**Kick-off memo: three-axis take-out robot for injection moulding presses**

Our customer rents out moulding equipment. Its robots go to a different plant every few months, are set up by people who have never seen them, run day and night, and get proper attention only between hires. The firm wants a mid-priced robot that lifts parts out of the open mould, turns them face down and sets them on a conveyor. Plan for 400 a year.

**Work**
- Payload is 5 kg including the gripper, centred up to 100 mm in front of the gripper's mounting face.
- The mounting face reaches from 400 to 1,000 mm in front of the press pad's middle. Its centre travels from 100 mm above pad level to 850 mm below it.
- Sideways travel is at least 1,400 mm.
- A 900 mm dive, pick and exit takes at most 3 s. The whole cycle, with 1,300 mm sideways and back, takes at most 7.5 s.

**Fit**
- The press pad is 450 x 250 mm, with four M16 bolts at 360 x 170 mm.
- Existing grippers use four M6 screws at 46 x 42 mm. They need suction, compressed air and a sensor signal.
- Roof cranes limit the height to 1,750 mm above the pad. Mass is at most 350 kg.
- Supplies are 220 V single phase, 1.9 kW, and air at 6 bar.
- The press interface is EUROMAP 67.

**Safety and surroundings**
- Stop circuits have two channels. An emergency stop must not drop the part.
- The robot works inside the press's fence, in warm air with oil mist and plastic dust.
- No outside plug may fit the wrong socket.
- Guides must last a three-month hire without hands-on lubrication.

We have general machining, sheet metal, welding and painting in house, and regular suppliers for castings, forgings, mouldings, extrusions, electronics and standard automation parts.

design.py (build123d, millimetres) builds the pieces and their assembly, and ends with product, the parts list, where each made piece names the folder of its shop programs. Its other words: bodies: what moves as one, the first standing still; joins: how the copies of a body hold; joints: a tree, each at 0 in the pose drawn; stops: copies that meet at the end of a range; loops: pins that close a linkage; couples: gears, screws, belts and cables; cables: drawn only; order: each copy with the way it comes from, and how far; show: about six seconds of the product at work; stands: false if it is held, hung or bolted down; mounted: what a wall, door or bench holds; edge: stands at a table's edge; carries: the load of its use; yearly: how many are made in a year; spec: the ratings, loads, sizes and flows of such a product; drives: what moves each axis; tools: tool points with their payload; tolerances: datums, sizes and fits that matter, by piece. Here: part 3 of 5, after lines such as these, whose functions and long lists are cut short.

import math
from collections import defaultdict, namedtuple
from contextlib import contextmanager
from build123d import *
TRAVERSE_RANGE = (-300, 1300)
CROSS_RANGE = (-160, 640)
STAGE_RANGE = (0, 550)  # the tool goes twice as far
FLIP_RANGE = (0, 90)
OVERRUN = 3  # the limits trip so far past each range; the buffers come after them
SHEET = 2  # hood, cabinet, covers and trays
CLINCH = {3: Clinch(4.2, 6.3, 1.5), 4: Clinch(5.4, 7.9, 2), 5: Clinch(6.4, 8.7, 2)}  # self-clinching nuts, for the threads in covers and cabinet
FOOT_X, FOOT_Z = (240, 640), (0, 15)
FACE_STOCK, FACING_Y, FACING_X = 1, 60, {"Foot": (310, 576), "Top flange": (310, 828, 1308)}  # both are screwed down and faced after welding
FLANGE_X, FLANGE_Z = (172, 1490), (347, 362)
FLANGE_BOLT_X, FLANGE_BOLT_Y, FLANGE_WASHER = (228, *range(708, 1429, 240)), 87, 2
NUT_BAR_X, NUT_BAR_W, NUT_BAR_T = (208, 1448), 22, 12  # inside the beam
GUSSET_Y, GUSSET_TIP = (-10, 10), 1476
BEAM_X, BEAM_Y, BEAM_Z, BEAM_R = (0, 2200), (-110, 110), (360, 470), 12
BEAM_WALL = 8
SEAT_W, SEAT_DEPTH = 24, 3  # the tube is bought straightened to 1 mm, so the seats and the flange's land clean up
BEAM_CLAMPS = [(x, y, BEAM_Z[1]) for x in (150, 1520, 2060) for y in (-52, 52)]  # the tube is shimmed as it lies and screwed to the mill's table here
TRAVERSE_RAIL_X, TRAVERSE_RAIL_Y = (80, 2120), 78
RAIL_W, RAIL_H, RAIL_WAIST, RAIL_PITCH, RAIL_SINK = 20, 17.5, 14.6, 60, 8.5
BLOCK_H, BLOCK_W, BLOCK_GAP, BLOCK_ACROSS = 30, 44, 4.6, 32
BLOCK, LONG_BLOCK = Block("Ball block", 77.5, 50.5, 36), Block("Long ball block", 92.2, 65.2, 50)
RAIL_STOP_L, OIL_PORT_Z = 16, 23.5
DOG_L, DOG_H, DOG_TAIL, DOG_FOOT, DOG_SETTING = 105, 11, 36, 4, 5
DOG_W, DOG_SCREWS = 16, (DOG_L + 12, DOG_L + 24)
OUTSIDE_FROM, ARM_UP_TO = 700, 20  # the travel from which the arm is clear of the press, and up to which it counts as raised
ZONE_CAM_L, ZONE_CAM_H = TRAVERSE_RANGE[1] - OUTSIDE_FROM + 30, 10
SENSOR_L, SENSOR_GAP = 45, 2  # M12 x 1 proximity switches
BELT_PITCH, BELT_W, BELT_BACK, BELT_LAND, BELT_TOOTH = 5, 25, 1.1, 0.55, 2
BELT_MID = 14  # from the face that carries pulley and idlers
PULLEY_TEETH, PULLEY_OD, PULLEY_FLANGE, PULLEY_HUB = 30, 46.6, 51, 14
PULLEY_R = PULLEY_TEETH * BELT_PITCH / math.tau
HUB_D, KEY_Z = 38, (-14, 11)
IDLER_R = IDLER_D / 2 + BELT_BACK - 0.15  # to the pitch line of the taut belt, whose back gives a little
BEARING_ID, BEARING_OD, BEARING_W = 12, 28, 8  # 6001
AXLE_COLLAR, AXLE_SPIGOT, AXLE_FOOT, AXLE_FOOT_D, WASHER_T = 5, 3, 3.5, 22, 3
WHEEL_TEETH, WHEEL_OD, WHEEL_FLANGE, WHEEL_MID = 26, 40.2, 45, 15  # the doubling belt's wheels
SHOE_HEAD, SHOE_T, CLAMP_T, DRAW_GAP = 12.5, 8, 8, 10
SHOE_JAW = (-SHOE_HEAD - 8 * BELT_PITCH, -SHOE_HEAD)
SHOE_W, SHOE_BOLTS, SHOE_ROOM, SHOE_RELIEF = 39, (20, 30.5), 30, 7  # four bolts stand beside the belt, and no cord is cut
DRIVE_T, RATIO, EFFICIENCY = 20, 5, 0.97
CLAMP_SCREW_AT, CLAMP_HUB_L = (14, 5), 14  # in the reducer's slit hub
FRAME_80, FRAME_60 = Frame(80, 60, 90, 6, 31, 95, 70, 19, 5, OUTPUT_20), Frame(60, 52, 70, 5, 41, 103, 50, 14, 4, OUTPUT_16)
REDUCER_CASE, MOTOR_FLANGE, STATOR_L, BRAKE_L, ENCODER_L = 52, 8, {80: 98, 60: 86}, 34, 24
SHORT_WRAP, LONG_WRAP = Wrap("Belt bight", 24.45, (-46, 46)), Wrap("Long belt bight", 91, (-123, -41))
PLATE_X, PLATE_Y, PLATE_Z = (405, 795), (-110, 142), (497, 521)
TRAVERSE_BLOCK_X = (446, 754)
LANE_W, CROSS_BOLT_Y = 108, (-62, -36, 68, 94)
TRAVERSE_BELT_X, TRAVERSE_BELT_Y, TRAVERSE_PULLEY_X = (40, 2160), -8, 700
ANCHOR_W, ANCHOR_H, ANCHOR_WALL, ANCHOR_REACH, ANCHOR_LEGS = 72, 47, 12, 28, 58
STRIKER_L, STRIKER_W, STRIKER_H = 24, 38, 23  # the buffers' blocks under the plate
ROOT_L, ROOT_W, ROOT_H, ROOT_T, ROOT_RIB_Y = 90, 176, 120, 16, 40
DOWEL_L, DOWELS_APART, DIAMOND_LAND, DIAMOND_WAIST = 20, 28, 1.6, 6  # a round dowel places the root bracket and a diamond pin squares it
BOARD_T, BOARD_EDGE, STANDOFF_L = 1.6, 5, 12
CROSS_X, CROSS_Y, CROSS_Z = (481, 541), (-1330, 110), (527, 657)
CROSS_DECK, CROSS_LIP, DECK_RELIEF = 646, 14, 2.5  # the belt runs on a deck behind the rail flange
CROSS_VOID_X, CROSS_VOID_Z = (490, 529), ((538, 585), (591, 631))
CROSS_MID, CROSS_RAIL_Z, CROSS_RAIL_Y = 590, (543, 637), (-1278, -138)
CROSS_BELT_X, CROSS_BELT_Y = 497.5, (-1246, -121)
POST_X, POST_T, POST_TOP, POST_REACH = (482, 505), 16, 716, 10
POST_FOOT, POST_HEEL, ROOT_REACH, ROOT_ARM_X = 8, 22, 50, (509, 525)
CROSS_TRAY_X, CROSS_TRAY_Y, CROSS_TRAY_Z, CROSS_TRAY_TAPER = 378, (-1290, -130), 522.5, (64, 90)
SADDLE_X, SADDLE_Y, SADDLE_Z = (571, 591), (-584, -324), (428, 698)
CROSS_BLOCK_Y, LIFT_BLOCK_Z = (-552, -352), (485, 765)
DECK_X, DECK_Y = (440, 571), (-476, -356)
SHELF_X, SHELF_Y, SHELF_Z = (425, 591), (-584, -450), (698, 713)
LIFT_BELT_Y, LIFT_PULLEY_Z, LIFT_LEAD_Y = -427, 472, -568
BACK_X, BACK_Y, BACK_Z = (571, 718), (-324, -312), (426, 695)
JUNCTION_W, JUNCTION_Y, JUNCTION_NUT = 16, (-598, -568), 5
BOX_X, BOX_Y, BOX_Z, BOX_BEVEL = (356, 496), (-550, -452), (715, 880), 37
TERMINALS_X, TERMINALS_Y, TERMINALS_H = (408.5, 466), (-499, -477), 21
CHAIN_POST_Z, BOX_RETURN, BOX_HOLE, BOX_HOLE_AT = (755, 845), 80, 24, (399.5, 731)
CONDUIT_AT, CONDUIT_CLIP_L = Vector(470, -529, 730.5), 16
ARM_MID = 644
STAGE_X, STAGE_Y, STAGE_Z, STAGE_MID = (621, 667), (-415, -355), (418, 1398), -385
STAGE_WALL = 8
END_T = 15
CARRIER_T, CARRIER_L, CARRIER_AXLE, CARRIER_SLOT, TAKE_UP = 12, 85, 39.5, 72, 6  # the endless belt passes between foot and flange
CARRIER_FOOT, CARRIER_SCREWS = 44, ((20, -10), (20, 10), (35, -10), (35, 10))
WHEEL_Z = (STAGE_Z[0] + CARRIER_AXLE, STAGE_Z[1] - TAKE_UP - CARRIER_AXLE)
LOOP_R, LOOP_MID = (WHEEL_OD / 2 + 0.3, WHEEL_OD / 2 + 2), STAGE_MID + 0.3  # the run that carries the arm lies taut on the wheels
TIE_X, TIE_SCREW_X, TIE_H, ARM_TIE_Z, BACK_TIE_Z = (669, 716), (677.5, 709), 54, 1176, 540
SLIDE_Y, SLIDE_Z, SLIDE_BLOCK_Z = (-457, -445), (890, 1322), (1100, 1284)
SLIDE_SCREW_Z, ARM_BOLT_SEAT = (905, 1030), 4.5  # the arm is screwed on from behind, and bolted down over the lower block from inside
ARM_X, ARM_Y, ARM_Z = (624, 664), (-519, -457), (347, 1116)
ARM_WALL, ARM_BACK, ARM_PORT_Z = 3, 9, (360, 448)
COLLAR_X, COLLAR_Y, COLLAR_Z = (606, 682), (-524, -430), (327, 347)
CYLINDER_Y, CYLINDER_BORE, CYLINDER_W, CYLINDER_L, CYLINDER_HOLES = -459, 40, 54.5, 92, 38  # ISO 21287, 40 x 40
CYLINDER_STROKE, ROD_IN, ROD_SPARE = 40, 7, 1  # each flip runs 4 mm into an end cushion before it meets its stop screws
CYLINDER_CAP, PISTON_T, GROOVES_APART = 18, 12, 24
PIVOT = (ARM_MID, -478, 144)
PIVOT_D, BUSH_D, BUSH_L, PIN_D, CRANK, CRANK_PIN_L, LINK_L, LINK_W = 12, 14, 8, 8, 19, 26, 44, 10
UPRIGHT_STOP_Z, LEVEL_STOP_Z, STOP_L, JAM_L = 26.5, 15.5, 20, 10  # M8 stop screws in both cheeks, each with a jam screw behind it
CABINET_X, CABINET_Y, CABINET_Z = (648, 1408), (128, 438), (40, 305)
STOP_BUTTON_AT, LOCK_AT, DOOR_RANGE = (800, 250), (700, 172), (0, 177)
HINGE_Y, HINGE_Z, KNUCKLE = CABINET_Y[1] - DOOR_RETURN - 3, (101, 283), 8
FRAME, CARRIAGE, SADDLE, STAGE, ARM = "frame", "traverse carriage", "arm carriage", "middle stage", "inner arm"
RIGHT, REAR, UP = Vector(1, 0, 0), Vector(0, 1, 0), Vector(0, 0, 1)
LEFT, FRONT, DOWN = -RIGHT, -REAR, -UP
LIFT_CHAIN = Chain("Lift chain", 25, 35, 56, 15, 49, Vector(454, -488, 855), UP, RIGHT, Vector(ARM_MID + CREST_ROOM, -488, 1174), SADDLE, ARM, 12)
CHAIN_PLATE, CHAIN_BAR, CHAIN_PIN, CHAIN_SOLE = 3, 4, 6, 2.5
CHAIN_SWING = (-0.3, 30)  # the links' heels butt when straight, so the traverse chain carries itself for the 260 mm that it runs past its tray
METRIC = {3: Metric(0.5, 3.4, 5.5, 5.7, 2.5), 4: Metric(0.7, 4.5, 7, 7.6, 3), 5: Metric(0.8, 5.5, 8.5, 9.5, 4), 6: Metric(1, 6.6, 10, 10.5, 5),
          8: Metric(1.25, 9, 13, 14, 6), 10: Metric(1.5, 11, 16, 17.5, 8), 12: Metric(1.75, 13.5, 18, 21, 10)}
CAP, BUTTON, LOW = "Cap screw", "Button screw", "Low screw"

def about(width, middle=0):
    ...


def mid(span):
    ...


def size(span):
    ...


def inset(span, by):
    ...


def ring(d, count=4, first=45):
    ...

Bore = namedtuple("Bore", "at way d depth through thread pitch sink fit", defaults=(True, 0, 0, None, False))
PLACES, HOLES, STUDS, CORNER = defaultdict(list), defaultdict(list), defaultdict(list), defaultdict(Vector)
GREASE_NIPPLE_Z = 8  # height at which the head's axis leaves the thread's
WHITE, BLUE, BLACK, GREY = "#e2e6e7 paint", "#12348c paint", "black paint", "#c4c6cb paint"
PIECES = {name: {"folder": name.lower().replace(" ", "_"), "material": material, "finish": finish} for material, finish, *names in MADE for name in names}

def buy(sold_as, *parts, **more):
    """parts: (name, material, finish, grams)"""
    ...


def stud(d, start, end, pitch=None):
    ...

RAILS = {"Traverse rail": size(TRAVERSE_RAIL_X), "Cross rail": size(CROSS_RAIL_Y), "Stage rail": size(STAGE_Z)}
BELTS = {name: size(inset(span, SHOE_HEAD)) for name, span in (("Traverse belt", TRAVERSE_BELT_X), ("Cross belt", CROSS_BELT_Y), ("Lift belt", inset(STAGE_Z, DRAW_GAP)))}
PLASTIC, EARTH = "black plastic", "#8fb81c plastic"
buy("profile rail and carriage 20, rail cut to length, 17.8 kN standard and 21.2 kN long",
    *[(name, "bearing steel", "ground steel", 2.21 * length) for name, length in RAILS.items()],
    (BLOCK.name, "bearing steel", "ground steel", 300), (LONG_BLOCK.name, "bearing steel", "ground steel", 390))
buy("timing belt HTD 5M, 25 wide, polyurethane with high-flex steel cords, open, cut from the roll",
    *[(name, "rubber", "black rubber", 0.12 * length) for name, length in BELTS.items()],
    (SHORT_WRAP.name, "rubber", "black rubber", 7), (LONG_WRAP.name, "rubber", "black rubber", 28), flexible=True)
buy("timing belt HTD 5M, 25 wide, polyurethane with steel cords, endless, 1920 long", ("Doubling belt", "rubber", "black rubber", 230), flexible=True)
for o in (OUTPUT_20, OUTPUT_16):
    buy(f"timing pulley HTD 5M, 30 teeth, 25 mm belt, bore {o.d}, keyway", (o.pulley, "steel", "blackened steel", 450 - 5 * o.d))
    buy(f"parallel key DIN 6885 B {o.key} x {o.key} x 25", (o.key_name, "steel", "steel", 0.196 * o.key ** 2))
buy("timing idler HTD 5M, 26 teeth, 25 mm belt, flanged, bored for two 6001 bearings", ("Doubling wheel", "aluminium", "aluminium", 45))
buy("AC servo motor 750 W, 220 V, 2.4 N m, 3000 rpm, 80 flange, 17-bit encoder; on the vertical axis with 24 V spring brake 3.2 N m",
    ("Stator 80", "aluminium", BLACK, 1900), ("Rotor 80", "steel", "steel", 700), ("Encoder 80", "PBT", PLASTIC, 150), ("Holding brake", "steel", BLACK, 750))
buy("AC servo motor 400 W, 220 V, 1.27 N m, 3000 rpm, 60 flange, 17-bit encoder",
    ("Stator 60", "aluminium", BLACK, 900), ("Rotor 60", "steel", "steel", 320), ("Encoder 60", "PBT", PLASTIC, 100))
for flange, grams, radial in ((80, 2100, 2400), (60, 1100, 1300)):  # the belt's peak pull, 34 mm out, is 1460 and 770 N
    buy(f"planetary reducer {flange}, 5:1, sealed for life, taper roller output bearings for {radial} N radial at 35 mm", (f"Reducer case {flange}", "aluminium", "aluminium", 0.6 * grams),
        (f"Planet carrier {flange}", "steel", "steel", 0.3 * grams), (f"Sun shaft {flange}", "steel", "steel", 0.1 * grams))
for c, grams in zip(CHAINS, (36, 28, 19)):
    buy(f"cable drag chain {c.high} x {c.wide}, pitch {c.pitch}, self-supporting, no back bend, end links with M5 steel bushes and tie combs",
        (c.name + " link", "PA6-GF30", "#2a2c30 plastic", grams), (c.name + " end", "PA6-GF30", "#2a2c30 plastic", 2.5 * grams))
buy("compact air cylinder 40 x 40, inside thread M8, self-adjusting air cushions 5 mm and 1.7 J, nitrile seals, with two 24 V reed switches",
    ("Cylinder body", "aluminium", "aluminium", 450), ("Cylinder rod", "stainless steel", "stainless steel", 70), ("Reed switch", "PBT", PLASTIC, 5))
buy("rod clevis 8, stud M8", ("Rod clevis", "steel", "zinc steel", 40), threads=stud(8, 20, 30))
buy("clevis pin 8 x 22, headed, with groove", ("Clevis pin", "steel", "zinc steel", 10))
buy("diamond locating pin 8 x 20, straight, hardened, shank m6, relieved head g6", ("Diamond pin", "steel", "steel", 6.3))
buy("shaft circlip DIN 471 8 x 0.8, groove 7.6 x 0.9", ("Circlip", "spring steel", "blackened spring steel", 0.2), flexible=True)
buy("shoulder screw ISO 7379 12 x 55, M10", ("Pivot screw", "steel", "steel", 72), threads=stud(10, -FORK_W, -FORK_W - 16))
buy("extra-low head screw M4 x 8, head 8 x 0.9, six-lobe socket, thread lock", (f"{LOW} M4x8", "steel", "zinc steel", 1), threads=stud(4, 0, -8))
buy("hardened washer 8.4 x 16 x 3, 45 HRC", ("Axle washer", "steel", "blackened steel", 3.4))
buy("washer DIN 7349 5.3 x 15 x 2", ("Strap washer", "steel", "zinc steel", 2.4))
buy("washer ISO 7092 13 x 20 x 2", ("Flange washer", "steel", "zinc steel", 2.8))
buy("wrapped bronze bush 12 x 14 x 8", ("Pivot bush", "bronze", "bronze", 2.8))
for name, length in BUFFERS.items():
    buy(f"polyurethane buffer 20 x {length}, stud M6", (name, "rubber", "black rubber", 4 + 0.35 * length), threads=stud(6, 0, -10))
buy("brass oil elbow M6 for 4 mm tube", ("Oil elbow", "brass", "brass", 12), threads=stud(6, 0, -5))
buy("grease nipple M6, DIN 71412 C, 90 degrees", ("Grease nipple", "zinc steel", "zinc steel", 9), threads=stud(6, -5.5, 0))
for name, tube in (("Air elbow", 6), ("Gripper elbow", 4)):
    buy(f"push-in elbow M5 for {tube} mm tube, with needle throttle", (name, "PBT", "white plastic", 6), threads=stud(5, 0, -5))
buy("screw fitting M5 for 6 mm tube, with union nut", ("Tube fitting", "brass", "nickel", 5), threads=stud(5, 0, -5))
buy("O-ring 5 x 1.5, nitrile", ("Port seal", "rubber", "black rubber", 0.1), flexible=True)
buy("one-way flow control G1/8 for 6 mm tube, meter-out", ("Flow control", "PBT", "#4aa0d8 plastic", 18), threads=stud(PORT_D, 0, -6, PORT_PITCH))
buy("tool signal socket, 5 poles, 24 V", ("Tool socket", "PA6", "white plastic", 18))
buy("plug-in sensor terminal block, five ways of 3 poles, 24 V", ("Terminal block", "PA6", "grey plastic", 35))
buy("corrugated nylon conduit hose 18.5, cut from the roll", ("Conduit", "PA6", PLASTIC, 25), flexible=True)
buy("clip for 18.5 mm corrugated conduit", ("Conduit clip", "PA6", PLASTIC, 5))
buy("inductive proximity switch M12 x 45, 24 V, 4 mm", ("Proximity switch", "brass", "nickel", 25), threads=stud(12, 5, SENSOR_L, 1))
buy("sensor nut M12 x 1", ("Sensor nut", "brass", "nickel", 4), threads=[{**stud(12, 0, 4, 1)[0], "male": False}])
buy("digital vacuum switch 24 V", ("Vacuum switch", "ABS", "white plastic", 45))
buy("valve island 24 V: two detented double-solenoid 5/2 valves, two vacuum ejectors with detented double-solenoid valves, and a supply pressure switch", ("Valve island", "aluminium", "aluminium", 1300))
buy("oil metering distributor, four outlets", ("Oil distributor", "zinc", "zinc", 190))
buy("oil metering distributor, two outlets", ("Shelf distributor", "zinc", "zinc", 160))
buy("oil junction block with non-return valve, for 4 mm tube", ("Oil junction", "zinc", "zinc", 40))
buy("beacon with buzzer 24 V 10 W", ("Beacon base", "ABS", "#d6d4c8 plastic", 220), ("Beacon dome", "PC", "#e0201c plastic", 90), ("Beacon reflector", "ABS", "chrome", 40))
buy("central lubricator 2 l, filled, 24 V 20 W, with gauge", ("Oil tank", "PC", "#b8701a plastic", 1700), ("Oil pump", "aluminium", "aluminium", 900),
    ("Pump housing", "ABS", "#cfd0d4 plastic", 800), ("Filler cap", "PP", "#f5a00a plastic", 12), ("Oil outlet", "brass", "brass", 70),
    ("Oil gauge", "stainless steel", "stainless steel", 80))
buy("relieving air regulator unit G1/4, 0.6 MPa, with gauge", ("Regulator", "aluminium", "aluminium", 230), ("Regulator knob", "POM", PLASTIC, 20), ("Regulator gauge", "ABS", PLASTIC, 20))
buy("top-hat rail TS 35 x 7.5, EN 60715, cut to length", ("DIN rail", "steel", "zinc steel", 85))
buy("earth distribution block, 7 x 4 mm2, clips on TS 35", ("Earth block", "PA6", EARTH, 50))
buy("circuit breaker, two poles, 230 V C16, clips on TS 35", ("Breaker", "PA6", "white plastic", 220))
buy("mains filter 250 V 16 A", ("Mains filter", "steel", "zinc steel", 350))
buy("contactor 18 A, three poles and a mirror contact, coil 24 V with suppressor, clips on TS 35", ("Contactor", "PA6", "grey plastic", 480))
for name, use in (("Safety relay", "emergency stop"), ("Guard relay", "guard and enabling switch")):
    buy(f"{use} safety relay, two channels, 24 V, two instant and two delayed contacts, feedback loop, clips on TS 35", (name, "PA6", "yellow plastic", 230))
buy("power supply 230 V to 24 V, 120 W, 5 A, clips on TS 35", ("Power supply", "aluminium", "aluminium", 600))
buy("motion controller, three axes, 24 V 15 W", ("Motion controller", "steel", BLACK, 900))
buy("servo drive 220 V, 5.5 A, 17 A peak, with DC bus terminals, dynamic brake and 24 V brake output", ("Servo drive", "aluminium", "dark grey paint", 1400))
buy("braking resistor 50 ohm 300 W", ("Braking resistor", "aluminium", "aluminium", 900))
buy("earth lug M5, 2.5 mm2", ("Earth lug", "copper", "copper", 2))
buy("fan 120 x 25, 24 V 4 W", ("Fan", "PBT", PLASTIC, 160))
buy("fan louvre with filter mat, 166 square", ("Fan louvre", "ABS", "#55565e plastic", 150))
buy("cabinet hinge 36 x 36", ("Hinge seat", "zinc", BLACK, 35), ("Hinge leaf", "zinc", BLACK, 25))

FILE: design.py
LOCK_SOLD_AS = "quarter-turn cam lock 22, square key, ramped tongue 45, grip 6, with spring detent"
buy(LOCK_SOLD_AS, ("Lock body", "zinc", "chrome", 35), threads=stud(22, 0, -17, 1))
buy(LOCK_SOLD_AS, ("Lock barrel", "zinc", "chrome", 22), ("Lock cam", "steel", "zinc steel", 22))
buy("self-adhesive EPDM foam door seal 10 x 3", ("Door seal", "foam", "black rubber", 8))
buy("panel inlet IEC 60309, 2P + E, 250 V 16 A", ("Mains inlet", "PA6", "#1f5fbf plastic", 110))
buy("keyed circular panel socket M23, 19 poles, 24 V, for the pendant", ("Panel socket", "zinc", "nickel", 60))
buy("rectangular bulkhead connector, 50 poles, EUROMAP 67", ("Press socket", "aluminium", GREY, 240))
buy("emergency stop button 22 mm, two break contacts, 24 V", ("Stop button", "PA6", "red plastic", 60), threads=stud(22, 0, -14, 1))
buy("mounting nut M22 x 1", ("Panel nut", "PA6", PLASTIC, 3), threads=[{**stud(22, 0, 6, 1)[0], "male": False}])
buy("membrane cable entry plate 44 x 80, IP65, a sealing grommet that is pierced for each lead and grips it", ("Cable grommet", "rubber", "black rubber", 35))
buy("rubber grommet for a 24 mm hole, 24 x 17, 2 mm panel", ("Box grommet", "rubber", "black rubber", 2))
buy("rubber grommet for a 12 mm hole, 12 x 8, 2 mm panel", ("Lead grommet", "rubber", "black rubber", 1))
buy("oblong cable grommet 62 x 32", ("Hood grommet", "rubber", "black rubber", 5))
buy("nitrile grommet 8 x 5, 2 mm panel", ("Oil grommet", "rubber", "black rubber", 0.5))
buy("blanking grommet 24", ("Blanking plug", "rubber", "black rubber", 8))
PIECES.update({"Bearing inner ring": {"bought": "BEARING 6001"}, "Bearing outer ring": {"bought": "BEARING 6001"}, "Lock nut": {"bought": "ISO4032 M6"},
               "Pivot nut": {"bought": "ISO7040 M10"}, "Set screw": {"bought": "ISO4026 M5x6"}, "Standoff": {"bought": f"STANDOFF M3x{STANDOFF_L}"},
               "Dowel": {"bought": "ISO2338 8x20"}, "Crank pin": {"bought": f"ISO2338 8x{CRANK_PIN_L}"}, "Pin screw": {"bought": "ISO4026 M4x12"},
               "Stop screw": {"bought": f"ISO4026 M8x{STOP_L}"}, "Jam screw": {"bought": f"ISO4026 M8x{JAM_L}"},
               "Earth stud": {"bought": "STUD M5x10"}, "Earth nut": {"bought": "ISO4032 M5"},
               "Cable gland": {"bought": "GLAND M12"}, "Gland nut": {"bought": "ISO4035 M12x1.5"}, **{f"Clinch nut M{d}": {"bought": f"CLINCH M{d}"} for d in CLINCH}})


# ======================================================================== fitting and fastening
BODY_OF, BENCH_OF, JOINS, JOINTS, COUPLES, LOOPS, DRIVES, STOPS, STEPS = {}, {}, [], [], [], [], [], [], [[]]
HERE = Location()


def frame(origin, x=RIGHT, z=UP):
    return Plane(origin, x_dir=x, z_dir=z).location


def facing(origin, z):
    return Plane(origin, z_dir=z).location


def point(place, *p):
    return (place * Pos(*p)).position


def way_of(place, way):
    return point(place, way) - place.position


def listed(v):
    return [round(a, 4) + 0.0 for a in Vector(v)]


def copy_of(piece, body, place=HERE):
    PLACES[piece].append(place)
    name = f"{piece}-{len(PLACES[piece])}"
    BODY_OF[name] = body
    return name


def put(names, way=UP, travel=60):
    """One step of the order. way may be a list of moves; with none, the piece is threaded into place."""
    if isinstance(way, list):
        how = {"path": [listed(move) for move in way]}
    else:
        how = {"in_place": "threaded"} if way is None else {"from": listed(way), "travel": travel}
    STEPS[-1].append({"put": list(names), **(how if STEPS[-1] else {})})
    BENCH_OF.update(dict.fromkeys(names, STEPS[-1]))
    return names


def fit(piece, body, place=HERE, way=UP, travel=60):
    return put([copy_of(piece, body, place)], way, travel)[0]


def join(how, first, *others):
    JOINS.extend([first, other, how] for other in others)
    return first


@contextmanager
def bench(name, way=UP, travel=100):
    """What is built aside and then brought in as one."""
    STEPS.append([])
    yield
    steps = STEPS.pop()
    STEPS[-1].append({"group": name, "steps": steps})
    put(["@" + name], way, travel)


def bore(copy, at, way, d, depth, **more):
    """Asks for a hole in a copy, at a place in the product's frame. All copies of the piece get it."""
    piece, _, number = copy.rpartition("-")
    back = PLACES[piece][int(number) - 1].inverse()
    new = Bore(Vector(listed(point(back, at))), Vector(listed(way_of(back, way))), d, depth, **more)
    if all((h.at + h.way * h.depth / 2 - new.at - new.way * depth / 2).length > 0.01 for h in HOLES[piece]):
        HOLES[piece].append(new)


def tap(copy, at, way, d, engaged, wall=None, pitch=None):
    """A thread for so much of a screw, or right through a wall."""
    pitch, bought = pitch or METRIC[d].pitch, "bought" in PIECES[copy.rpartition("-")[0]]
    thread = wall or math.ceil(engaged + (0.5 if bought else 2 * pitch))
    bore(copy, at, way, d, wall or thread + (0.1 if bought else math.ceil(2.5 * pitch)), through=bool(wall), thread=thread, pitch=pitch)


def clinch_nut(sheet, at, way, d):
    """A nut in the back of a sheet, pressed in before anything else comes near."""
    bore(sheet, at, way, CLINCH[d].hole, SHEET)
    nut, steps = join("press", copy_of(f"Clinch nut M{d}", BODY_OF[sheet], facing(at + way * SHEET, way)), sheet), BENCH_OF[sheet]
    steps.insert([step.get("put") for step in steps].index([sheet]) + 1, {"put": [nut], "from": listed(way), "travel": 10})


def screws(kind, d, length, spots, way, clamped, into, wall=None, sink=0, place=HERE):
    """Screws that enter at spots, pass the clamped (copy, thickness) pairs and end in a thread. sink: the depth of their counterbores.
    All screws but those of covers, earth lugs and the port plate go in with medium-strength thread locker."""
    piece, m, names = f"{kind} M{d}x{length}", METRIC[d], []
    PIECES.setdefault(piece, {"bought": f"{'ISO4762' if kind == CAP else 'ISO7380'} M{d}x{length}", "finish": "zinc steel"})
    way, head = way_of(place, way), m.cap if kind == CAP else m.button
    for spot in spots:
        at, gone = point(place, spot), 0
        for copy, thickness in clamped:
            if copy:
                bore(copy, at + way * gone, way, m.clear, thickness, sink=(head + 1, sink) if sink and not gone else None)
            gone += thickness
        if wall == SHEET:
            clinch_nut(into, at + way * gone, way, d)
        elif into:
            tap(into, at + way * gone, way, d, length + sink - gone, wall)
        names.append(copy_of(piece, BODY_OF[into or clamped[0][0]], facing(at + way * sink, -way)))
    return put(names, -way, length + sink + 5)


def joint(name, kind, on, at, axis, moves=None, **more):
    JOINTS.append({"name": name, "type": kind, "on": on, "moves": moves or name, "at": listed(at), "axis": listed(axis), **more})
    return name


def lay_rail(name, seat, place, wall, screw=16):
    rail = fit(name, BODY_OF[seat], place, way_of(place, UP))
    spots = [(x, 0, RAIL_H) for x in range((RAIL_PITCH + RAILS[name] % RAIL_PITCH) // 2, RAILS[name], RAIL_PITCH)]
    screws(CAP, 5, screw, spots, DOWN, [(rail, RAIL_H)], seat, wall, RAIL_SINK, place)


def screw_blocks(kind, plate, thickness, places):
    """Ball blocks under a plate; each place is on the rail's seat."""
    length = 20 if thickness > 20 else 16 if thickness > 15 else 10
    for place in places:
        block = fit(kind.name, BODY_OF[plate], place, way_of(place, DOWN))
        spots = [(x, y, BLOCK_H + thickness) for x in about(kind.along) for y in about(BLOCK_ACROSS)]
        screws(CAP, 5, length, spots, DOWN, [(plate, thickness)], block, sink=thickness + 5 - length, place=place)
        tap(block, point(place, kind.length / 2, 0, OIL_PORT_Z), way_of(place, LEFT), 6, 5)


def oil_elbow(kind, body, place):
    """Gives the mouth of the elbow on a block's end."""
    fit("Oil elbow", body, place * frame((kind.length / 2, 0, OIL_PORT_Z), UP, RIGHT), way_of(place, RIGHT), 20)
    return point(place, kind.length / 2 + 10.5, 0, OIL_PORT_Z + 20)


def grease_nipples(body, places, toward, kind=BLOCK):
    """Angled nipples, turned toward the side from which the gun comes."""
    for place in places:
        out = way_of(place, RIGHT)
        fit("Grease nipple", body, frame(point(place, kind.length / 2, 0, OIL_PORT_Z), toward, out), out, 20)


def air_fitting(piece, place, reach, height):
    fit(piece, ARM, place, way_of(place, UP), 20)
    AIR_MOUTHS.append((point(place, reach, 0, height), way_of(place, RIGHT)))


def stop_screw(seat, mouth, way, wall, tip):
    """A flat-ended screw that goes through a wall until its tip stands so far from the hole's mouth, and the jam screw that locks it."""
    tap(seat, mouth, way, 8, 0, wall)
    screw = fit("Stop screw", BODY_OF[seat], facing(mouth + way * (tip - STOP_L), -way), -way, 45)
    fit("Jam screw", BODY_OF[seat], facing(mouth + way * (tip - STOP_L - JAM_L), -way), -way, 30)
    return screw


def screw_on(piece, seat, place, kind, d, length, thickness, spots, wall=None, sink=0):
    """A piece that stands on its own z = 0, screwed down from above."""
    copy = fit(piece, BODY_OF[seat], place, way_of(place, UP), 25)
    screws(kind, d, length, [(*s, thickness) for s in spots], DOWN, [(copy, thickness)], seat, wall, sink, place)
    return copy


def rail_stop(seat, place, wall):
    screw_on("Rail stop", seat, place, CAP, 6, 16, 16, [(0, 0)], wall, 8)


def switch_dog(seat, place, wall):
    fit("Switch dog", BODY_OF[seat], place, way_of(place, UP), 25)
    screws(BUTTON, 4, 10, [(x, 0, DOG_FOOT) for x in DOG_SCREWS], DOWN, [(None, DOG_FOOT)], seat, wall, place=place)


def switch_dogs(seat, limits, axis, travel, out, wall):
    for at, end, side in zip(limits, travel, (-1, 1)):
        switch_dog(seat, frame(Vector(at) + axis * (end + side * OVERRUN), axis * side, out), wall)


def proximity_switch(seat, track, out, reach, wall):
    """Screwed in from the plate's free side, which lies so far from the dogs' track, and locked at its gap."""
    face, outside = Vector(track) + out * (DOG_H + SENSOR_GAP), Vector(track) + out * reach
    tap(seat, outside, -out, 12, 0, wall, pitch=1)
    fit("Proximity switch", BODY_OF[seat], facing(face, out), out)
    fit("Sensor nut", BODY_OF[seat], facing(outside, out), out, 20)


def oil_distributor(piece, seat, place):
    screw_on(piece, seat, place, CAP, 4, 12, 6, [(-22.5, 0), (22.5, 0)])


def grommet_in(sheet, place, piece="Lead grommet"):
    join("snap", fit(piece, BODY_OF[sheet], place, way_of(place, UP), 12), sheet)


def buffer_on(seat, at, way, wall=None, piece="Buffer"):
    tap(seat, at, -way, 6, 10, wall)
    fit(piece, BODY_OF[seat], facing(at, way), way, 12)


def idler(name, seat, place, screw, wall, piece="Idler"):
    """An idler on two bearings. place: on the face that carries it, z outward."""
    body, out = BODY_OF[seat], way_of(place, UP)
    with bench(name, out, 40):
        roller = fit(piece, name, place)
        for k in range(2):
            level = place * Pos(0, 0, AXLE_COLLAR + k * BEARING_W)
            join("press", put([copy_of("Bearing outer ring", name, level), copy_of("Bearing inner ring", body, level)], out, 30)[0], roller)
        fit("Idler axle", body, place, -out, 30)
    bore(seat, place.position, -out, BEARING_ID, AXLE_SPIGOT, through=False)
    top = AXLE_COLLAR + 2 * BEARING_W + WASHER_T
    fit("Axle washer", body, place * Pos(0, 0, top - WASHER_T), out, 15)
    screws(BUTTON, 8, screw, [(0, 0, top)], DOWN, [(None, top + AXLE_SPIGOT)], seat, wall - AXLE_SPIGOT, place=place)
    joint(name, "hinge", body, point(place, 0, 0, BELT_MID), out)
    return roller

def servo_drive(axis, plate, place, flange, wrap, torque, belt, sense, brake=False):
    """Motor, reducer, pulley and two idlers. place: the pulley's axis on the plate's belt side, z toward the motor, y away from the belt."""
    body, out, n, shaft = BODY_OF[plate], way_of(place, UP), flange.size, flange.output
    wheel, rotor = (joint(f"{axis} {what}", "hinge", body, place.position, out) for what in ("pulley", "rotor"))
    motor = place * Pos(0, 0, DRIVE_T + flange.length)
    with bench(axis + " drive", out, 70):
        case, carrier, sun = put([copy_of(f"Reducer case {n}", body, place), copy_of(f"Planet carrier {n}", wheel, place), copy_of(f"Sun shaft {n}", rotor, place)])
        fit(shaft.key_name, wheel, place, way_of(place, RIGHT), 20)
        pulley = fit(shaft.pulley, wheel, place, -out, 50)
        tap(pulley, point(place, HUB_D / 2, 0, PULLEY_HUB / 2), way_of(place, LEFT), 5, 6, wall=(HUB_D - shaft.d) / 2 - shaft.groove)
        fit("Set screw", wheel, place * facing((shaft.d / 2 - shaft.sunk + shaft.key + 6, 0, PULLEY_HUB / 2), RIGHT), way_of(place, RIGHT), 15)
        tail = motor * Pos(0, 0, STATOR_L[n])
        parts = [copy_of(f"Stator {n}", body, motor), copy_of(f"Rotor {n}", rotor, motor), copy_of(f"Encoder {n}", body, tail * Pos(0, 0, BRAKE_L * brake))]
        put(parts + ([copy_of("Holding brake", body, tail)] if brake else []), out, 45)
        join("clamp", sun, parts[1])
        screws(CAP, 4, 16, [(CLAMP_SCREW_AT[0], 20, -5 - CLAMP_HUB_L / 2)], FRONT, [(sun, 20)], sun, 20, 20 - CLAMP_SCREW_AT[1], motor)
        screws(CAP, flange.motor_screw, 16, [(*p, MOTOR_FLANGE) for p in ring(flange.circle)], DOWN, [(parts[0], MOTOR_FLANGE)], case, place=motor)
    bore(plate, point(place, 0, 0, DRIVE_T), -out, flange.pilot, DRIVE_T, fit=True)
    screws(CAP, flange.screw, 25, [(*p, 0) for p in ring(flange.circle)], UP, [(plate, DRIVE_T)], case, sink=flange.screw + 0.5, place=place)
    rollers = {f"{axis} idler {k + 1}": x for k, x in enumerate(wrap.idlers)}
    rollers = {name: idler(name, plate, place * facing((x, IDLER_R - wrap.reach, 0), DOWN), 40, DRIVE_T) for name, x in rollers.items()}
    bight = fit(wrap.name, body, place, None)
    # The pulley's teeth draw the open belt through its bight, 150 mm a turn; the idlers run on the belt's back
    COUPLES.append({"follows": wheel, "drive": axis, "ratio": sense * 360 / (PULLEY_TEETH * BELT_PITCH), "between": [pulley, belt], "belt": bight})
    COUPLES.extend({"follows": name, "drive": axis, "between": [roller, belt], "friction": True} for name, roller in rollers.items())
    COUPLES.append({"follows": rotor, "drive": wheel, "ratio": RATIO, "between": [sun, carrier], "unit": True})
    rated = round(torque * RATIO * EFFICIENCY / PULLEY_R * 1000)
    DRIVES.append({"joint": axis, "by": parts[:2], "rated": rated, "peak": 3 * rated, "speed": 3000 / 60 / RATIO * PULLEY_TEETH * BELT_PITCH, "brake": brake})


def lay_belt(name, body, place):
    """A belt between two shoes, whose screws are drawn tight while that end is lifted clear. Gives (shoe, its place), x outward."""
    ends = []
    for k, end in enumerate((place * Rot(0, 180, 0), place * Pos(BELTS[name] + 2 * SHOE_HEAD, 0, 0))):
        with bench(f"{name.lower()} shoe {k + 1}", way_of(end, RIGHT) if body == STAGE else UP, 60):
            clamp = fit("Belt clamp", body, end)
            shoe = fit("Belt shoe", body, end, way_of(end, REAR), 30)
            spots = [(x, BELT_BACK + SHOE_T, z) for x in about(SHOE_BOLTS[0], mid(SHOE_JAW) + BELT_PITCH / 2) for z in about(SHOE_BOLTS[1])]
            screws(CAP, 4, 18, spots, FRONT, [(shoe, SHOE_T), (None, BELT_LAND + BELT_BACK)], clamp, CLAMP_T, place=end)
            for x, _, z in spots:
                bore(clamp, point(end, x, -BELT_LAND, z), way_of(end, FRONT), 5, BELT_TOOTH + 0.1, through=False)
        ends.append((shoe, end))
    fit(name, body, place * Pos(SHOE_HEAD, 0, 0), None)
    return ends


def draw_belt(shoe, end, post, wall, length):
    """The screw that tensions a belt; a nut locks it against the post."""
    fit("Lock nut", BODY_OF[shoe], end * frame((DRAW_GAP, 0, 0), REAR, LEFT), way_of(end, REAR), 40)
    screws(CAP, 6, length, [(DRAW_GAP + wall, 0, 0)], LEFT, [(post, wall), (None, DRAW_GAP)], None, place=end)
    tap(shoe, end.position, way_of(end, LEFT), 6, 0, SHOE_HEAD - 1)


def mount_board(piece, outline_size, sheet, x, y, z, out):
    """A board on four clinch standoffs; y is the sheet's far face."""
    place = frame((x, y, z), UP.cross(out), out)
    spots = [(u, v) for u in about(outline_size[0] - 2 * BOARD_EDGE) for v in about(outline_size[1] - 2 * BOARD_EDGE)]
    for spot in spots:
        bore(sheet, point(place, *spot, 0), out, 4.2, SHEET)
    join("press", sheet, *put([copy_of("Standoff", BODY_OF[sheet], place * Pos(*s, 0)) for s in spots], -out, 14))
    return lambda: screws(CAP, 3, 8, [(*s, STANDOFF_L + BOARD_T) for s in spots], DOWN,
                          [(fit(piece, BODY_OF[sheet], place * Pos(0, 0, STANDOFF_L), out, 30), BOARD_T)], None, place=place)


def chain_pins(chain, bends):
    """The pins' places, along the heading and inward, and the links' angles."""
    pins, angles = [0j], [0]
    for bend in bends:
        angles.append(angles[-1] + bend)
        pins.append(pins[-1] + chain.pitch * complex(math.cos(math.radians(angles[-1])), math.sin(math.radians(angles[-1]))))
    return pins, angles[1:]


def chain_bends(chain, moved=0):
    """The angle at each pin when the moving end has gone so far along the heading: a straight run, the bend, and a straight run to that end."""
    goal = complex((chain.end - chain.start).dot(chain.heading) + moved, (chain.end - chain.start).dot(chain.inward))
    shape = lambda first, count: [chain.turn * max(0, min(k + 1, first + count) - max(k, first)) for k in range(chain.links)]
    miss = lambda first, count: chain_pins(chain, shape(first, count))[0][-1] - goal
    count = 180 / chain.turn
    first = (chain.links - count + goal.real / chain.pitch) / 2
    for _ in range(20):
        off = miss(first, count)
        a, b = (miss(first + 1e-4, count) - off) / 1e-4, (miss(first, count + 1e-4) - off) / 1e-4
        area = (a.conjugate() * b).imag
        first, count = first - (off.conjugate() * b).imag / area, count - (a.conjugate() * off).imag / area
    return shape(first, count)


def link_places(chain):
    plane = frame(chain.start, chain.heading, chain.heading.cross(chain.inward))
    return [plane * Pos(p.real, p.imag) * Rot(0, 0, a) for p, a in zip(*chain_pins(chain, chain_bends(chain)))]


def link_body(chain, k):
    return f"{chain.name.lower()} {k + 1}"


def chain_end(chain, moving, seat, thickness, side, kind=BUTTON, length=8, sink=0):
    """An end link, screwed to a seat on the inside (+1) or the outside (-1) of the bend."""
    across = chain.heading.cross(chain.inward)
    place = frame(chain.end, -chain.heading, across) if moving else frame(chain.start - chain.heading * 2 * chain.pitch, chain.heading, across)
    end = fit(chain.name + " end", BODY_OF[seat], place, None if moving else chain.inward * -side)
    spots = [(chain.pitch, side * (chain.high / 2 + CHAIN_SOLE + thickness), z) for z in about(chain.wide - 26)]
    screws(kind, 5, length, spots, FRONT * side, [(seat, thickness)], end, CHAIN_BAR + 1 + CHAIN_SOLE, sink, place)


def hang_chain(chain):
    across = chain.heading.cross(chain.inward)
    for k, (place, bend) in enumerate(zip(link_places(chain), chain_bends(chain))):
        fit(chain.name + " link", link_body(chain, k), place, None)
        joint(link_body(chain, k), "hinge", link_body(chain, k - 1) if k else chain.fixed, place.position, across,
              range=[round(a - bend, 2) for a in CHAIN_SWING], limp=True)
    LOOPS.append({"between": [link_body(chain, chain.links - 1), chain.moving], "at": listed(chain.end), "axis": listed(across)})


# ======================================================================== axes
SEAT_Z = BEAM_Z[1] - SEAT_DEPTH
CLEVIS_PIN, CRANK_PIN = Vector(PIVOT) + (0, CRANK, LINK_L - CRANK), Vector(PIVOT) + (0, CRANK, -CRANK)
joint("traverse", "slide", FRAME, (TRAVERSE_BLOCK_X[1], -TRAVERSE_RAIL_Y, SEAT_Z + RAIL_H), RIGHT, CARRIAGE, range=TRAVERSE_RANGE)
joint("crosswise", "slide", CARRIAGE, (CROSS_X[1] + RAIL_H, CROSS_BLOCK_Y[0], CROSS_RAIL_Z[1]), FRONT, SADDLE, range=CROSS_RANGE)
joint("vertical", "slide", SADDLE, (STAGE_X[0] - RAIL_H, STAGE_MID, LIFT_BLOCK_Z[1]), DOWN, STAGE, range=STAGE_RANGE)
joint("telescope", "slide", STAGE, (ARM_MID, STAGE_Y[0] - RAIL_H, SLIDE_BLOCK_Z[0]), DOWN, ARM, range=STAGE_RANGE)
TOOL = "tool plate"
joint("wrist", "hinge", ARM, PIVOT, RIGHT, TOOL, range=FLIP_RANGE)
ROD = joint("wrist rod", "slide", ARM, (ARM_MID, CYLINDER_Y, COLLAR_Z[0] - CYLINDER_L), UP, range=(0, 2 * CRANK))
LINK = joint("wrist link", "hinge", ROD, CLEVIS_PIN, RIGHT)
LOOPS.append({"between": [LINK, TOOL], "at": listed(CRANK_PIN), "axis": listed(RIGHT)})
DOOR = joint("cabinet door", "hinge", FRAME, (CABINET_X[1] + KNUCKLE, HINGE_Y, HINGE_Z[0]), DOWN, range=DOOR_RANGE, after={"door lock": 90}, holds_by=["Lock cam-1", "Cabinet shell-1"])
LOCK_PLACE = frame((LOCK_AT[0], CABINET_Y[1] + SHEET, LOCK_AT[1]), LEFT, REAR)
LOCK = joint("door lock", "hinge", DOOR, LOCK_PLACE.position, FRONT, range=(0, 90), holds_by=["Lock body-1", "Lock barrel-1"])

TRAVERSE_DRIVE = frame((TRAVERSE_PULLEY_X, TRAVERSE_BELT_Y + SHORT_WRAP.reach, PLATE_Z[1] - DRIVE_T))
CROSS_DRIVE = frame((CROSS_BELT_X - SHORT_WRAP.reach, mid(DECK_Y), SADDLE_Z[1] - DRIVE_T), REAR)
LIFT_DRIVE = frame((SADDLE_X[1], LIFT_BELT_Y - LONG_WRAP.reach, LIFT_PULLEY_Z), DOWN, LEFT)
# Each axis has two switches on one track, and a long dog at each end. The switch that meets a dog first marks home and the slow-down zone: an axis that
# comes in above its ramp is braked there at peak force, which takes 77, 66 and 60 mm from full speed. Both switches on a dog are the limit
TRAVERSE_SWITCH_X, TRAVERSE_SWITCH_Y = (762, 672), -45
CROSS_SWITCH_X, CROSS_SWITCH_Y = 517.5, (-440, -366)
LIFT_SWITCH_X, LIFT_SWITCH_Z = 654, (661, 587)
OUTSIDE_SWITCH, ARM_UP_SWITCH = Vector(470, -24, BEAM_Z[1]), Vector(634, STAGE_Y[1], 624)  # on tracks of their own; they free the mould without the controller
TRAVERSE_SWITCHES = [Vector(x, TRAVERSE_SWITCH_Y, BEAM_Z[1]) for x in TRAVERSE_SWITCH_X] + [OUTSIDE_SWITCH + DOWN * (DOG_H - ZONE_CAM_H)]
LIFT_SWITCHES = [Vector(LIFT_SWITCH_X, STAGE_Y[1], z) for z in LIFT_SWITCH_Z] + [ARM_UP_SWITCH]
DISTRIBUTORS = (frame((690, -68, PLATE_Z[1])), frame((539, -460, SHELF_Z[1])))
JUNCTION = Pos(SADDLE_X[0] - JUNCTION_W / 2, 0, CROSS_MID)
REED_SWITCHES = list(zip(about(GROOVES_APART), about(2 * CRANK, CYLINDER_CAP + (PISTON_T + CYLINDER_STROKE) / 2)))
OIL_MOUTHS, AIR_MOUTHS, FLOWS = {}, [], []


# ======================================================================== order of assembly
def build_frame():
    foot = fit("Foot", FRAME)
    column = join("weld", fit("Column", FRAME), foot)
    gussets = [join("weld", fit(name, FRAME), column, foot) for name in ("Gusset", "Heel gusset")]
    flange = join("weld", fit("Top flange", FRAME), column, *gussets)
    for plate, z, way, thickness in ((foot, FOOT_Z[1], DOWN, size(FOOT_Z)), (flange, FLANGE_Z[0], UP, size(FLANGE_Z))):
        for spot in [(x, y, z) for x in FACING_X[plate.rpartition("-")[0]] for y in about(2 * FACING_Y)]:
            bore(plate, spot, way, METRIC[6].clear, thickness)
    for x in (714, 843):  # for the type plate
        for z in (182, 261):
            tap(gussets[0], (x, GUSSET_Y[0], z), REAR, 5, 6)
    beam = fit("Traverse beam", FRAME)
    for x, y, top in BEAM_CLAMPS:
        bore(beam, (x, y, top), DOWN, METRIC[6].clear, BEAM_WALL)
        bore(beam, (x, y, BEAM_Z[0]), UP, METRIC[6].clear, BEAM_WALL)
    for y in about(2 * FLANGE_BOLT_Y):
        bar = fit("Nut bar", FRAME, Pos(NUT_BAR_X[0], y, BEAM_Z[0] + BEAM_WALL), LEFT, NUT_BAR_X[1] + 10)
        spots = [(x, y, FLANGE_Z[0] - FLANGE_WASHER) for x in FLANGE_BOLT_X]
        put([copy_of("Flange washer", FRAME, Pos(spot)) for spot in spots], DOWN, 20)
        screws(CAP, 12, 35, spots, UP, [(None, FLANGE_WASHER), (flange, size(FLANGE_Z)), (beam, BEAM_Z[0] + BEAM_WALL - FLANGE_Z[1])], bar, NUT_BAR_T)
    for y in about(2 * TRAVERSE_RAIL_Y):
        lay_rail("Traverse rail", beam, Pos(TRAVERSE_RAIL_X[0], y, SEAT_Z), BEAM_WALL - SEAT_DEPTH)
    switch_dogs(beam, TRAVERSE_SWITCHES, RIGHT, TRAVERSE_RANGE, UP, BEAM_WALL)
    screw_on("Zone cam", beam, Pos(OUTSIDE_SWITCH + RIGHT * OUTSIDE_FROM), CAP, 4, 12, ZONE_CAM_H, [(x, 0) for x in (40, ZONE_CAM_L / 2, ZONE_CAM_L - 12)], BEAM_WALL, 4.2)
    return beam


def build_traverse_carriage(beam):
    floor, face = CROSS_VOID_Z[0][0] - CROSS_Z[0], CROSS_X[1] - CROSS_VOID_X[1]
    with bench(CARRIAGE, LEFT, 850):  # slid onto the rails from their end
        plate = fit("Traverse plate", CARRIAGE)
        blocks = [frame((x, y, SEAT_Z), way) for x, way in zip(TRAVERSE_BLOCK_X, (LEFT, RIGHT)) for y in about(2 * TRAVERSE_RAIL_Y)]
        screw_blocks(LONG_BLOCK, plate, size(PLATE_Z), blocks)
        OIL_MOUTHS[CARRIAGE] = [oil_elbow(LONG_BLOCK, CARRIAGE, place) for place in blocks]
        servo_drive("traverse", plate, TRAVERSE_DRIVE, FRAME_80, SHORT_WRAP, 2.4, "Traverse belt-1", 1)
        for track in TRAVERSE_SWITCHES:
            proximity_switch(plate, track, UP, PLATE_Z[1] - track.Z, DRIVE_T)
        for x, way in zip(PLATE_X, (LEFT, RIGHT)):  # behind the belt; they meet the anchors' rear legs
            place = frame((x, TRAVERSE_BELT_Y + ANCHOR_LEGS / 2, PLATE_Z[1] - DRIVE_T), way, DOWN)
            block = screw_on("Buffer block", plate, place, CAP, 6, 25, STRIKER_H, [(-STRIKER_L / 2, y) for y in about(22)], DRIVE_T, 8)
            buffer_on(block, point(place, 0, 0, STRIKER_H - 10), way, piece="Long buffer")
        root = fit("Root bracket", CARRIAGE, Pos(CROSS_X[1], 0, PLATE_Z[1]))
        screws(CAP, 8, 30, [(CROSS_X[1] + 62, y, PLATE_Z[1] + ROOT_T) for y in (-68, 68)], DOWN, [(root, ROOT_T)], plate, size(PLATE_Z), 1.5)
        for pin, y in zip(("Dowel", "Diamond pin"), about(DOWELS_APART)):  # the diamond's relief takes up the scatter of the holes' distance
            at = Vector(CROSS_X[1] + 62, y, PLATE_Z[1])
            bore(plate, at, DOWN, PIN_D - 0.03, DRIVE_T, fit=True)
            bore(root, at, UP, PIN_D, ROOT_T, fit=True)
            join("press", fit(pin, CARRIAGE, Pos(at + DOWN * DOWEL_L / 2)), plate)
        shim, cross = fit("Beam shim", CARRIAGE), fit("Cross beam", CARRIAGE)
        for y in CROSS_BOLT_Y:  # from above, through deck and web: the shim is changed with the carriage on its rails
            bore(cross, (mid(CROSS_VOID_X), y, CROSS_DECK), DOWN, 17.5, CROSS_DECK - CROSS_VOID_Z[0][1])
            screws(CAP, 10, 35, [(mid(CROSS_VOID_X), y, CROSS_VOID_Z[0][0])], DOWN, [(cross, floor), (shim, CROSS_Z[0] - PLATE_Z[1])], plate, DRIVE_T if abs(y) < LANE_W / 2 else size(PLATE_Z))
            STEPS[-1][-1]["travel"] += size(CROSS_Z)
        spots = [(CROSS_VOID_X[1], y, z) for y in (-68, 68) for z in (565, 620)]
        for _, y, z in spots:  # screw and key pass the far wall, so that only solid metal is clamped
            bore(cross, (CROSS_X[0], y, z), RIGHT, 14, CROSS_VOID_X[0] - CROSS_X[0])
        screws(CAP, 8, 25, spots, RIGHT, [(cross, face)], root, ROOT_T)
        STEPS[-1][-1]["travel"] += size(CROSS_X)
        for x in (742, 753):  # spare threads in the front edge
            tap(plate, (x, PLATE_Y[0], PLATE_Z[0] + 8), REAR, 4, 5)
        oil_distributor("Oil distributor", plate, DISTRIBUTORS[0])
    for y in about(2 * TRAVERSE_RAIL_Y):
        for x in inset(TRAVERSE_RAIL_X, -RAIL_STOP_L / 2):
            rail_stop(beam, Pos(x, y, SEAT_Z), BEAM_WALL - SEAT_DEPTH)
    for shoe, end in lay_belt("Traverse belt", FRAME, Pos(TRAVERSE_BELT_X[0], TRAVERSE_BELT_Y, TRAVERSE_DRIVE.position.Z - BELT_MID)):
        place = frame((end.position.X, TRAVERSE_BELT_Y, BEAM_Z[1]), way_of(end, RIGHT))
        anchor = screw_on("Belt anchor", beam, place, CAP, 5, 50, ANCHOR_H, [(x, y) for x in (-21.5, 15.5) for y in about(ANCHOR_LEGS)], BEAM_WALL, 5.5)
        draw_belt(shoe, end, anchor, ANCHOR_WALL, 30)
    for z in CROSS_RAIL_Z:
        lay_rail("Cross rail", cross, frame((CROSS_X[1], CROSS_RAIL_Y[0], z), REAR, RIGHT), face if z < CROSS_MID else None, 20)
    switch_dogs(cross, [(CROSS_SWITCH_X, y, CROSS_DECK) for y in CROSS_SWITCH_Y], FRONT, CROSS_RANGE, UP, CROSS_DECK - CROSS_VOID_Z[1][1])
    tray = fit("Cross tray", CARRIAGE, way=LEFT)
    screws(BUTTON, 5, 10, [(CROSS_X[0] - SHEET, y, CROSS_TRAY_Z + 30) for y in range(CROSS_TRAY_Y[0] + 40, CROSS_TRAY_Y[1], 360)], RIGHT, [(tray, SHEET)], cross, CROSS_VOID_X[0] - CROSS_X[0])
    return plate, cross, tray


def build_arm_carriage(cross):
    with bench(SADDLE, FRONT, 1050):
        saddle = fit("Saddle plate", SADDLE)
        blocks = [frame((CROSS_X[1], y, z), way, RIGHT) for y, way in zip(CROSS_BLOCK_Y, (FRONT, REAR)) for z in CROSS_RAIL_Z]
        screw_blocks(BLOCK, saddle, size(SADDLE_X), blocks)
        upright = [frame((STAGE_X[0], STAGE_MID, z), way, LEFT) for z, way in zip(LIFT_BLOCK_Z, (DOWN, UP))]
        screw_blocks(BLOCK, saddle, size(SADDLE_X), upright)
        for place, toward in zip(blocks[2:], (DOWN, UP)):
            grease_nipples(SADDLE, [place], toward)
        grease_nipples(SADDLE, upright, REAR)
        OIL_MOUTHS[SADDLE] = [oil_elbow(BLOCK, SADDLE, place * Pos(0, 0, OIL_PORT_Z) * Rot(turn, 0, 0) * Pos(0, 0, -OIL_PORT_Z)) for place, turn in zip(blocks, (90, 90))]
        junction = fit("Oil junction", SADDLE, JUNCTION, LEFT)
        screws(CAP, 4, 25, [(SADDLE_X[1], JUNCTION_Y[1] - 7, CROSS_MID)], LEFT, [(saddle, size(SADDLE_X))], junction, sink=4.5)
        servo_drive("vertical", saddle, LIFT_DRIVE, FRAME_80, LONG_WRAP, 2.4, "Lift belt-1", -1, brake=True)
        bore(saddle, (SADDLE_X[0], LIFT_LEAD_Y, LIFT_PULLEY_Z), RIGHT, 22, size(SADDLE_X))
        with bench("drive deck", LEFT):
            deck = fit("Drive deck", SADDLE)
            servo_drive("crosswise", deck, CROSS_DRIVE, FRAME_60, SHORT_WRAP, 1.27, "Cross belt-1", -1)
            for y in CROSS_SWITCH_Y:
                proximity_switch(deck, (CROSS_SWITCH_X, y, CROSS_DECK), UP, SADDLE_Z[1] - CROSS_DECK, DRIVE_T)
        screws(CAP, 6, 25, [(SADDLE_X[1], y, SADDLE_Z[1] - DRIVE_T / 2) for y in (*inset(DECK_Y, 12), mid(DECK_Y))], LEFT, [(saddle, size(SADDLE_X))], deck, sink=6.5)
    for z in CROSS_RAIL_Z:
        rail_stop(cross, frame((CROSS_X[1], CROSS_RAIL_Y[0] - RAIL_STOP_L / 2, z), REAR, RIGHT), CROSS_X[1] - CROSS_VOID_X[1] if z < CROSS_MID else None)
    ends = lay_belt("Cross belt", CARRIAGE, frame((CROSS_BELT_X, CROSS_BELT_Y[0], CROSS_DRIVE.position.Z - BELT_MID), REAR))
    heel = POST_T + POST_HEEL / 2
    posts = (("Stop post", POST_REACH, (mid(POST_X), mid(SHELF_Z)), "Buffer", ((516, POST_T / 2), (516, heel), (495, heel))),
             ("Root post", ROOT_REACH, (mid(ROOT_ARM_X), SADDLE_Z[1] - DRIVE_T / 2), "Long buffer", ((494.5, heel), (506, heel), (517.5, heel))))
    for (name, reach, (buffer_x, z), buffer, bolts), (shoe, end) in zip(posts, ends):
        post, behind = fit(name, CARRIAGE), lambda by: point(end, DRAW_GAP + by, 0, 0).Y
        spots = [(x, behind(by), CROSS_DECK + POST_FOOT) for x, by in bolts]
        screws(BUTTON, 6, 20, spots, DOWN, [(post, POST_FOOT)], cross, CROSS_DECK - CROSS_VOID_Z[1][1])
        draw_belt(shoe, end, post, POST_T, 35)
        buffer_on(post, (buffer_x, behind(-reach), z), way_of(end, LEFT), piece=buffer)
    with bench("junction box"):
        floor = fit("Box floor", SADDLE)
        walls = join("weld", fit("Box walls", SADDLE), floor)
        spout = join("weld", fit("Box spout", SADDLE, way=FRONT), walls)
        back = join("weld", fit("Box back", SADDLE, way=REAR), walls, floor)
        grommet_in(back, facing((BOX_HOLE_AT[0], BOX_Y[1], BOX_HOLE_AT[1]), REAR), "Box grommet")
        shelf = fit("Shelf", SADDLE, way=DOWN)
        screws(BUTTON, 5, 10, [(x, y, BOX_Z[0]) for x in (435, 482) for y in (-505, -466)], DOWN, [(floor, SHEET)], shelf, size(SHELF_Z))
        clip, seat = fit("Conduit clip", SADDLE, Pos(CONDUIT_AT), [UP * 30, LEFT * 140]), CONDUIT_AT + (CONDUIT_CLIP_L / 2, 0, -7.5)
        screws(CAP, 4, 12, [seat], DOWN, [(clip, seat.Z - BOX_Z[0]), (floor, SHEET)], shelf, size(SHELF_Z), 6)
        terminals = fit("Terminal block", SADDLE, way=[UP * 30, LEFT * 120])
        spots = [(x, mid(TERMINALS_Y), BOX_Z[0] + TERMINALS_H) for x in (435, 456)]
        screws(CAP, 3, 25, spots, DOWN, [(terminals, TERMINALS_H), (floor, SHEET)], shelf, size(SHELF_Z), 3.5)
        plug_at = (465, -562, SHELF_Z[0])
        bore(shelf, plug_at, UP, 24, size(SHELF_Z))
        join("press", fit("Blanking plug", SADDLE, Pos(plug_at), DOWN), shelf)
        reach = BOX_X[1] - SHEET - LIFT_CHAIN.start.X - LIFT_CHAIN.high / 2 - CHAIN_SOLE
        with bench("chain post", LEFT, 160):
            post = fit("Chain post", SADDLE)
            chain_end(LIFT_CHAIN, False, post, reach, 1, CAP, 20, reach - 14)
        screws(CAP, 5, 12, [(BOX_X[1], y, CHAIN_POST_Z[0] + 13) for y in (-532, -481)], LEFT, [(walls, SHEET)], post)
    screws(CAP, 6, 20, [(mid(SADDLE_X), y, SHELF_Z[1]) for y in (-552, -500)], DOWN, [(shelf, size(SHELF_Z))], saddle, sink=6.5)
    screws(CAP, 6, 20, [(539, -462, SHELF_Z[1])], DOWN, [(shelf, size(SHELF_Z))], deck, DRIVE_T, 6.5)
    oil_distributor("Shelf distributor", shelf, DISTRIBUTORS[1])
    return saddle, floor, walls, spout


def build_arm(saddle):
    with bench(STAGE, UP, 420):
        stage = fit("Middle stage", STAGE)
        lay_rail("Stage rail", stage, frame((STAGE_X[0], STAGE_MID, STAGE_Z[0]), UP, LEFT), STAGE_WALL)
        lay_rail("Stage rail", stage, frame((ARM_MID, STAGE_Y[0], STAGE_Z[0]), UP, FRONT), STAGE_WALL)
        switch_dogs(stage, LIFT_SWITCHES, UP, STAGE_RANGE, REAR, STAGE_WALL + 3.5)
        switch_dog(stage, frame(ARM_UP_SWITCH + UP * ARM_UP_TO, DOWN, REAR), STAGE_WALL + 3.5)
    with bench(ARM, UP, 420):
        slide = fit("Arm slide", ARM)
        for kind, z in zip((LONG_BLOCK, BLOCK), SLIDE_BLOCK_Z):  # the lower block takes most of the arm's moment
            place = frame((ARM_MID, STAGE_Y[0], z), DOWN, FRONT)
            screw_blocks(kind, slide, size(SLIDE_Y), [place])
            grease_nipples(ARM, [place], RIGHT, kind)
        arm = fit("Inner arm", ARM, way=FRONT)
        screws(CAP, 6, 14, [(x, SLIDE_Y[1], z) for x in about(18, ARM_MID) for z in SLIDE_SCREW_Z], FRONT, [(slide, size(SLIDE_Y))], arm, ARM_BACK, 6.5)
        # The bolt goes in through the arm's front, under the crest; its head lies sunk, clear of the tubes
        screws(BUTTON, 8, 16, [(ARM_MID, ARM_Y[0], SLIDE_BLOCK_Z[0])], REAR, [(arm, size(ARM_Y))], slide, size(SLIDE_Y), size(ARM_Y) - ARM_BOLT_SEAT)
        for x in about(23, ARM_MID):
            tap(arm, (x, ARM_Y[0], ARM_Z[0] + 26), REAR, 4, 6)
    ends, wheels = lay_belt("Lift belt", STAGE, frame((SADDLE_X[1] + BELT_MID, LIFT_BELT_Y, STAGE_Z[0] + DRAW_GAP), UP, RIGHT)), []
    plates = []
    for (shoe, end), z, out, gap, buffer, name in zip(ends, STAGE_Z, (DOWN, UP), (0, TAKE_UP), ("Buffer", "Long buffer"), ("lower wheel", "upper wheel")):
        outside = z + out.Z * END_T
        with bench(name + " plate", out):
            plate = fit("Stage end plate", STAGE, Pos(ARM_MID, STAGE_MID, min(z, outside)))
            buffer_on(plate, (mid(SADDLE_X), STAGE_MID + 16, z), -out, END_T, buffer)
        screws(CAP, 6, 30, [(x, y, outside) for x in inset(STAGE_X, 7) for y in inset(STAGE_Y, 7)], -out, [(plate, END_T)], stage)
        draw_belt(shoe, end, plate, END_T, 35)
        place = frame((STAGE_X[1], STAGE_MID, z - out.Z * gap), RIGHT, -out)
        carrier = fit("Wheel carrier", STAGE, place, RIGHT)
        spots = [(*spot, -gap - END_T) for spot in CARRIER_SCREWS]  # the upper ones draw the doubling belt tight
        screws(CAP, 8, 30 if gap else 25, spots, UP, [(plate, END_T), (None, gap)], carrier, CARRIER_T, place=place)
        screws(CAP, 5, 20, [(CARRIER_T, y, CARRIER_SLOT) for y in about(20)], LEFT, [(None, CARRIER_T)], stage, STAGE_WALL, place=place)
        wheels.append(idler(name, carrier, place * facing((CARRIER_T, 0, CARRIER_AXLE), RIGHT), 35, CARRIER_T, "Doubling wheel"))
        plates.append(plate)
    belt = fit("Doubling belt", STAGE, Pos(STAGE_X[1] + CARRIER_T + WHEEL_MID, LOOP_MID, WHEEL_Z[0]), None)
    with bench("back plate", REAR):
        back = fit("Back plate", SADDLE)
        bore(back, (STAGE_X[0] - OIL_PORT_Z, BACK_Y[1], LIFT_BLOCK_Z[0] - BLOCK.length / 2 - GREASE_NIPPLE_Z), FRONT, 17, size(BACK_Y))  # the grease gun passes here
        for track in LIFT_SWITCHES:
            proximity_switch(back, track, REAR, BACK_Y[1] - STAGE_Y[1], size(BACK_Y))
    screws(CAP, 6, 16, [(mid(SADDLE_X), BACK_Y[1], z) for z in (470, 590, 675)], FRONT, [(back, size(BACK_Y))], saddle, sink=6.5)
    # The doubling belt's rear run is clamped to the carriage and its front run to the inner arm
    thick = size(LOOP_R)
    tie_spots = lambda y, z: [(x, y, v) for x in TIE_SCREW_X for v in about(TIE_H - 14, z)]
    fixed = fit("Carriage tie", SADDLE, way=RIGHT)
    plate = fit("Tie plate", SADDLE, Pos(TIE_X[0], LOOP_MID + LOOP_R[0], BACK_TIE_Z), RIGHT)
    for spot in tie_spots(LOOP_MID + LOOP_R[0], BACK_TIE_Z):
        bore(plate, spot, FRONT, 5, BELT_TOOTH + 0.1, through=False)
    screws(CAP, 4, 55, tie_spots(BACK_Y[1], BACK_TIE_Z), FRONT, [(back, size(BACK_Y)), (fixed, BACK_Y[0] - LOOP_MID - LOOP_R[1]), (None, thick)], plate, CLAMP_T, 5)
    moving = fit("Arm tie", ARM, way=RIGHT)
    plate = fit("Tie plate", ARM, frame((TIE_X[0], LOOP_MID - LOOP_R[0], ARM_TIE_Z), RIGHT, DOWN), RIGHT)
    screws(CAP, 4, 16, tie_spots(LOOP_MID - LOOP_R[1] - 11, ARM_TIE_Z), REAR, [(moving, 11), (None, thick)], plate, CLAMP_T, 4.2)
    screws(CAP, 4, 16, [(STAGE_X[1] + 6, mid(SLIDE_Y), z) for z in (*about(TIE_H - 14, ARM_TIE_Z), ARM_TIE_Z)], LEFT, [(moving, 6)], slide)
    COUPLES.append({"follows": "lower wheel", "drive": "vertical", "between": [wheels[0], fixed], "belt": belt})
    COUPLES.append({"follows": "upper wheel", "drive": "lower wheel", "between": wheels[::-1], "belt": belt})
    COUPLES.append({"follows": "telescope", "drive": "lower wheel", "between": [moving, wheels[0]], "belt": belt})
    return arm, plates
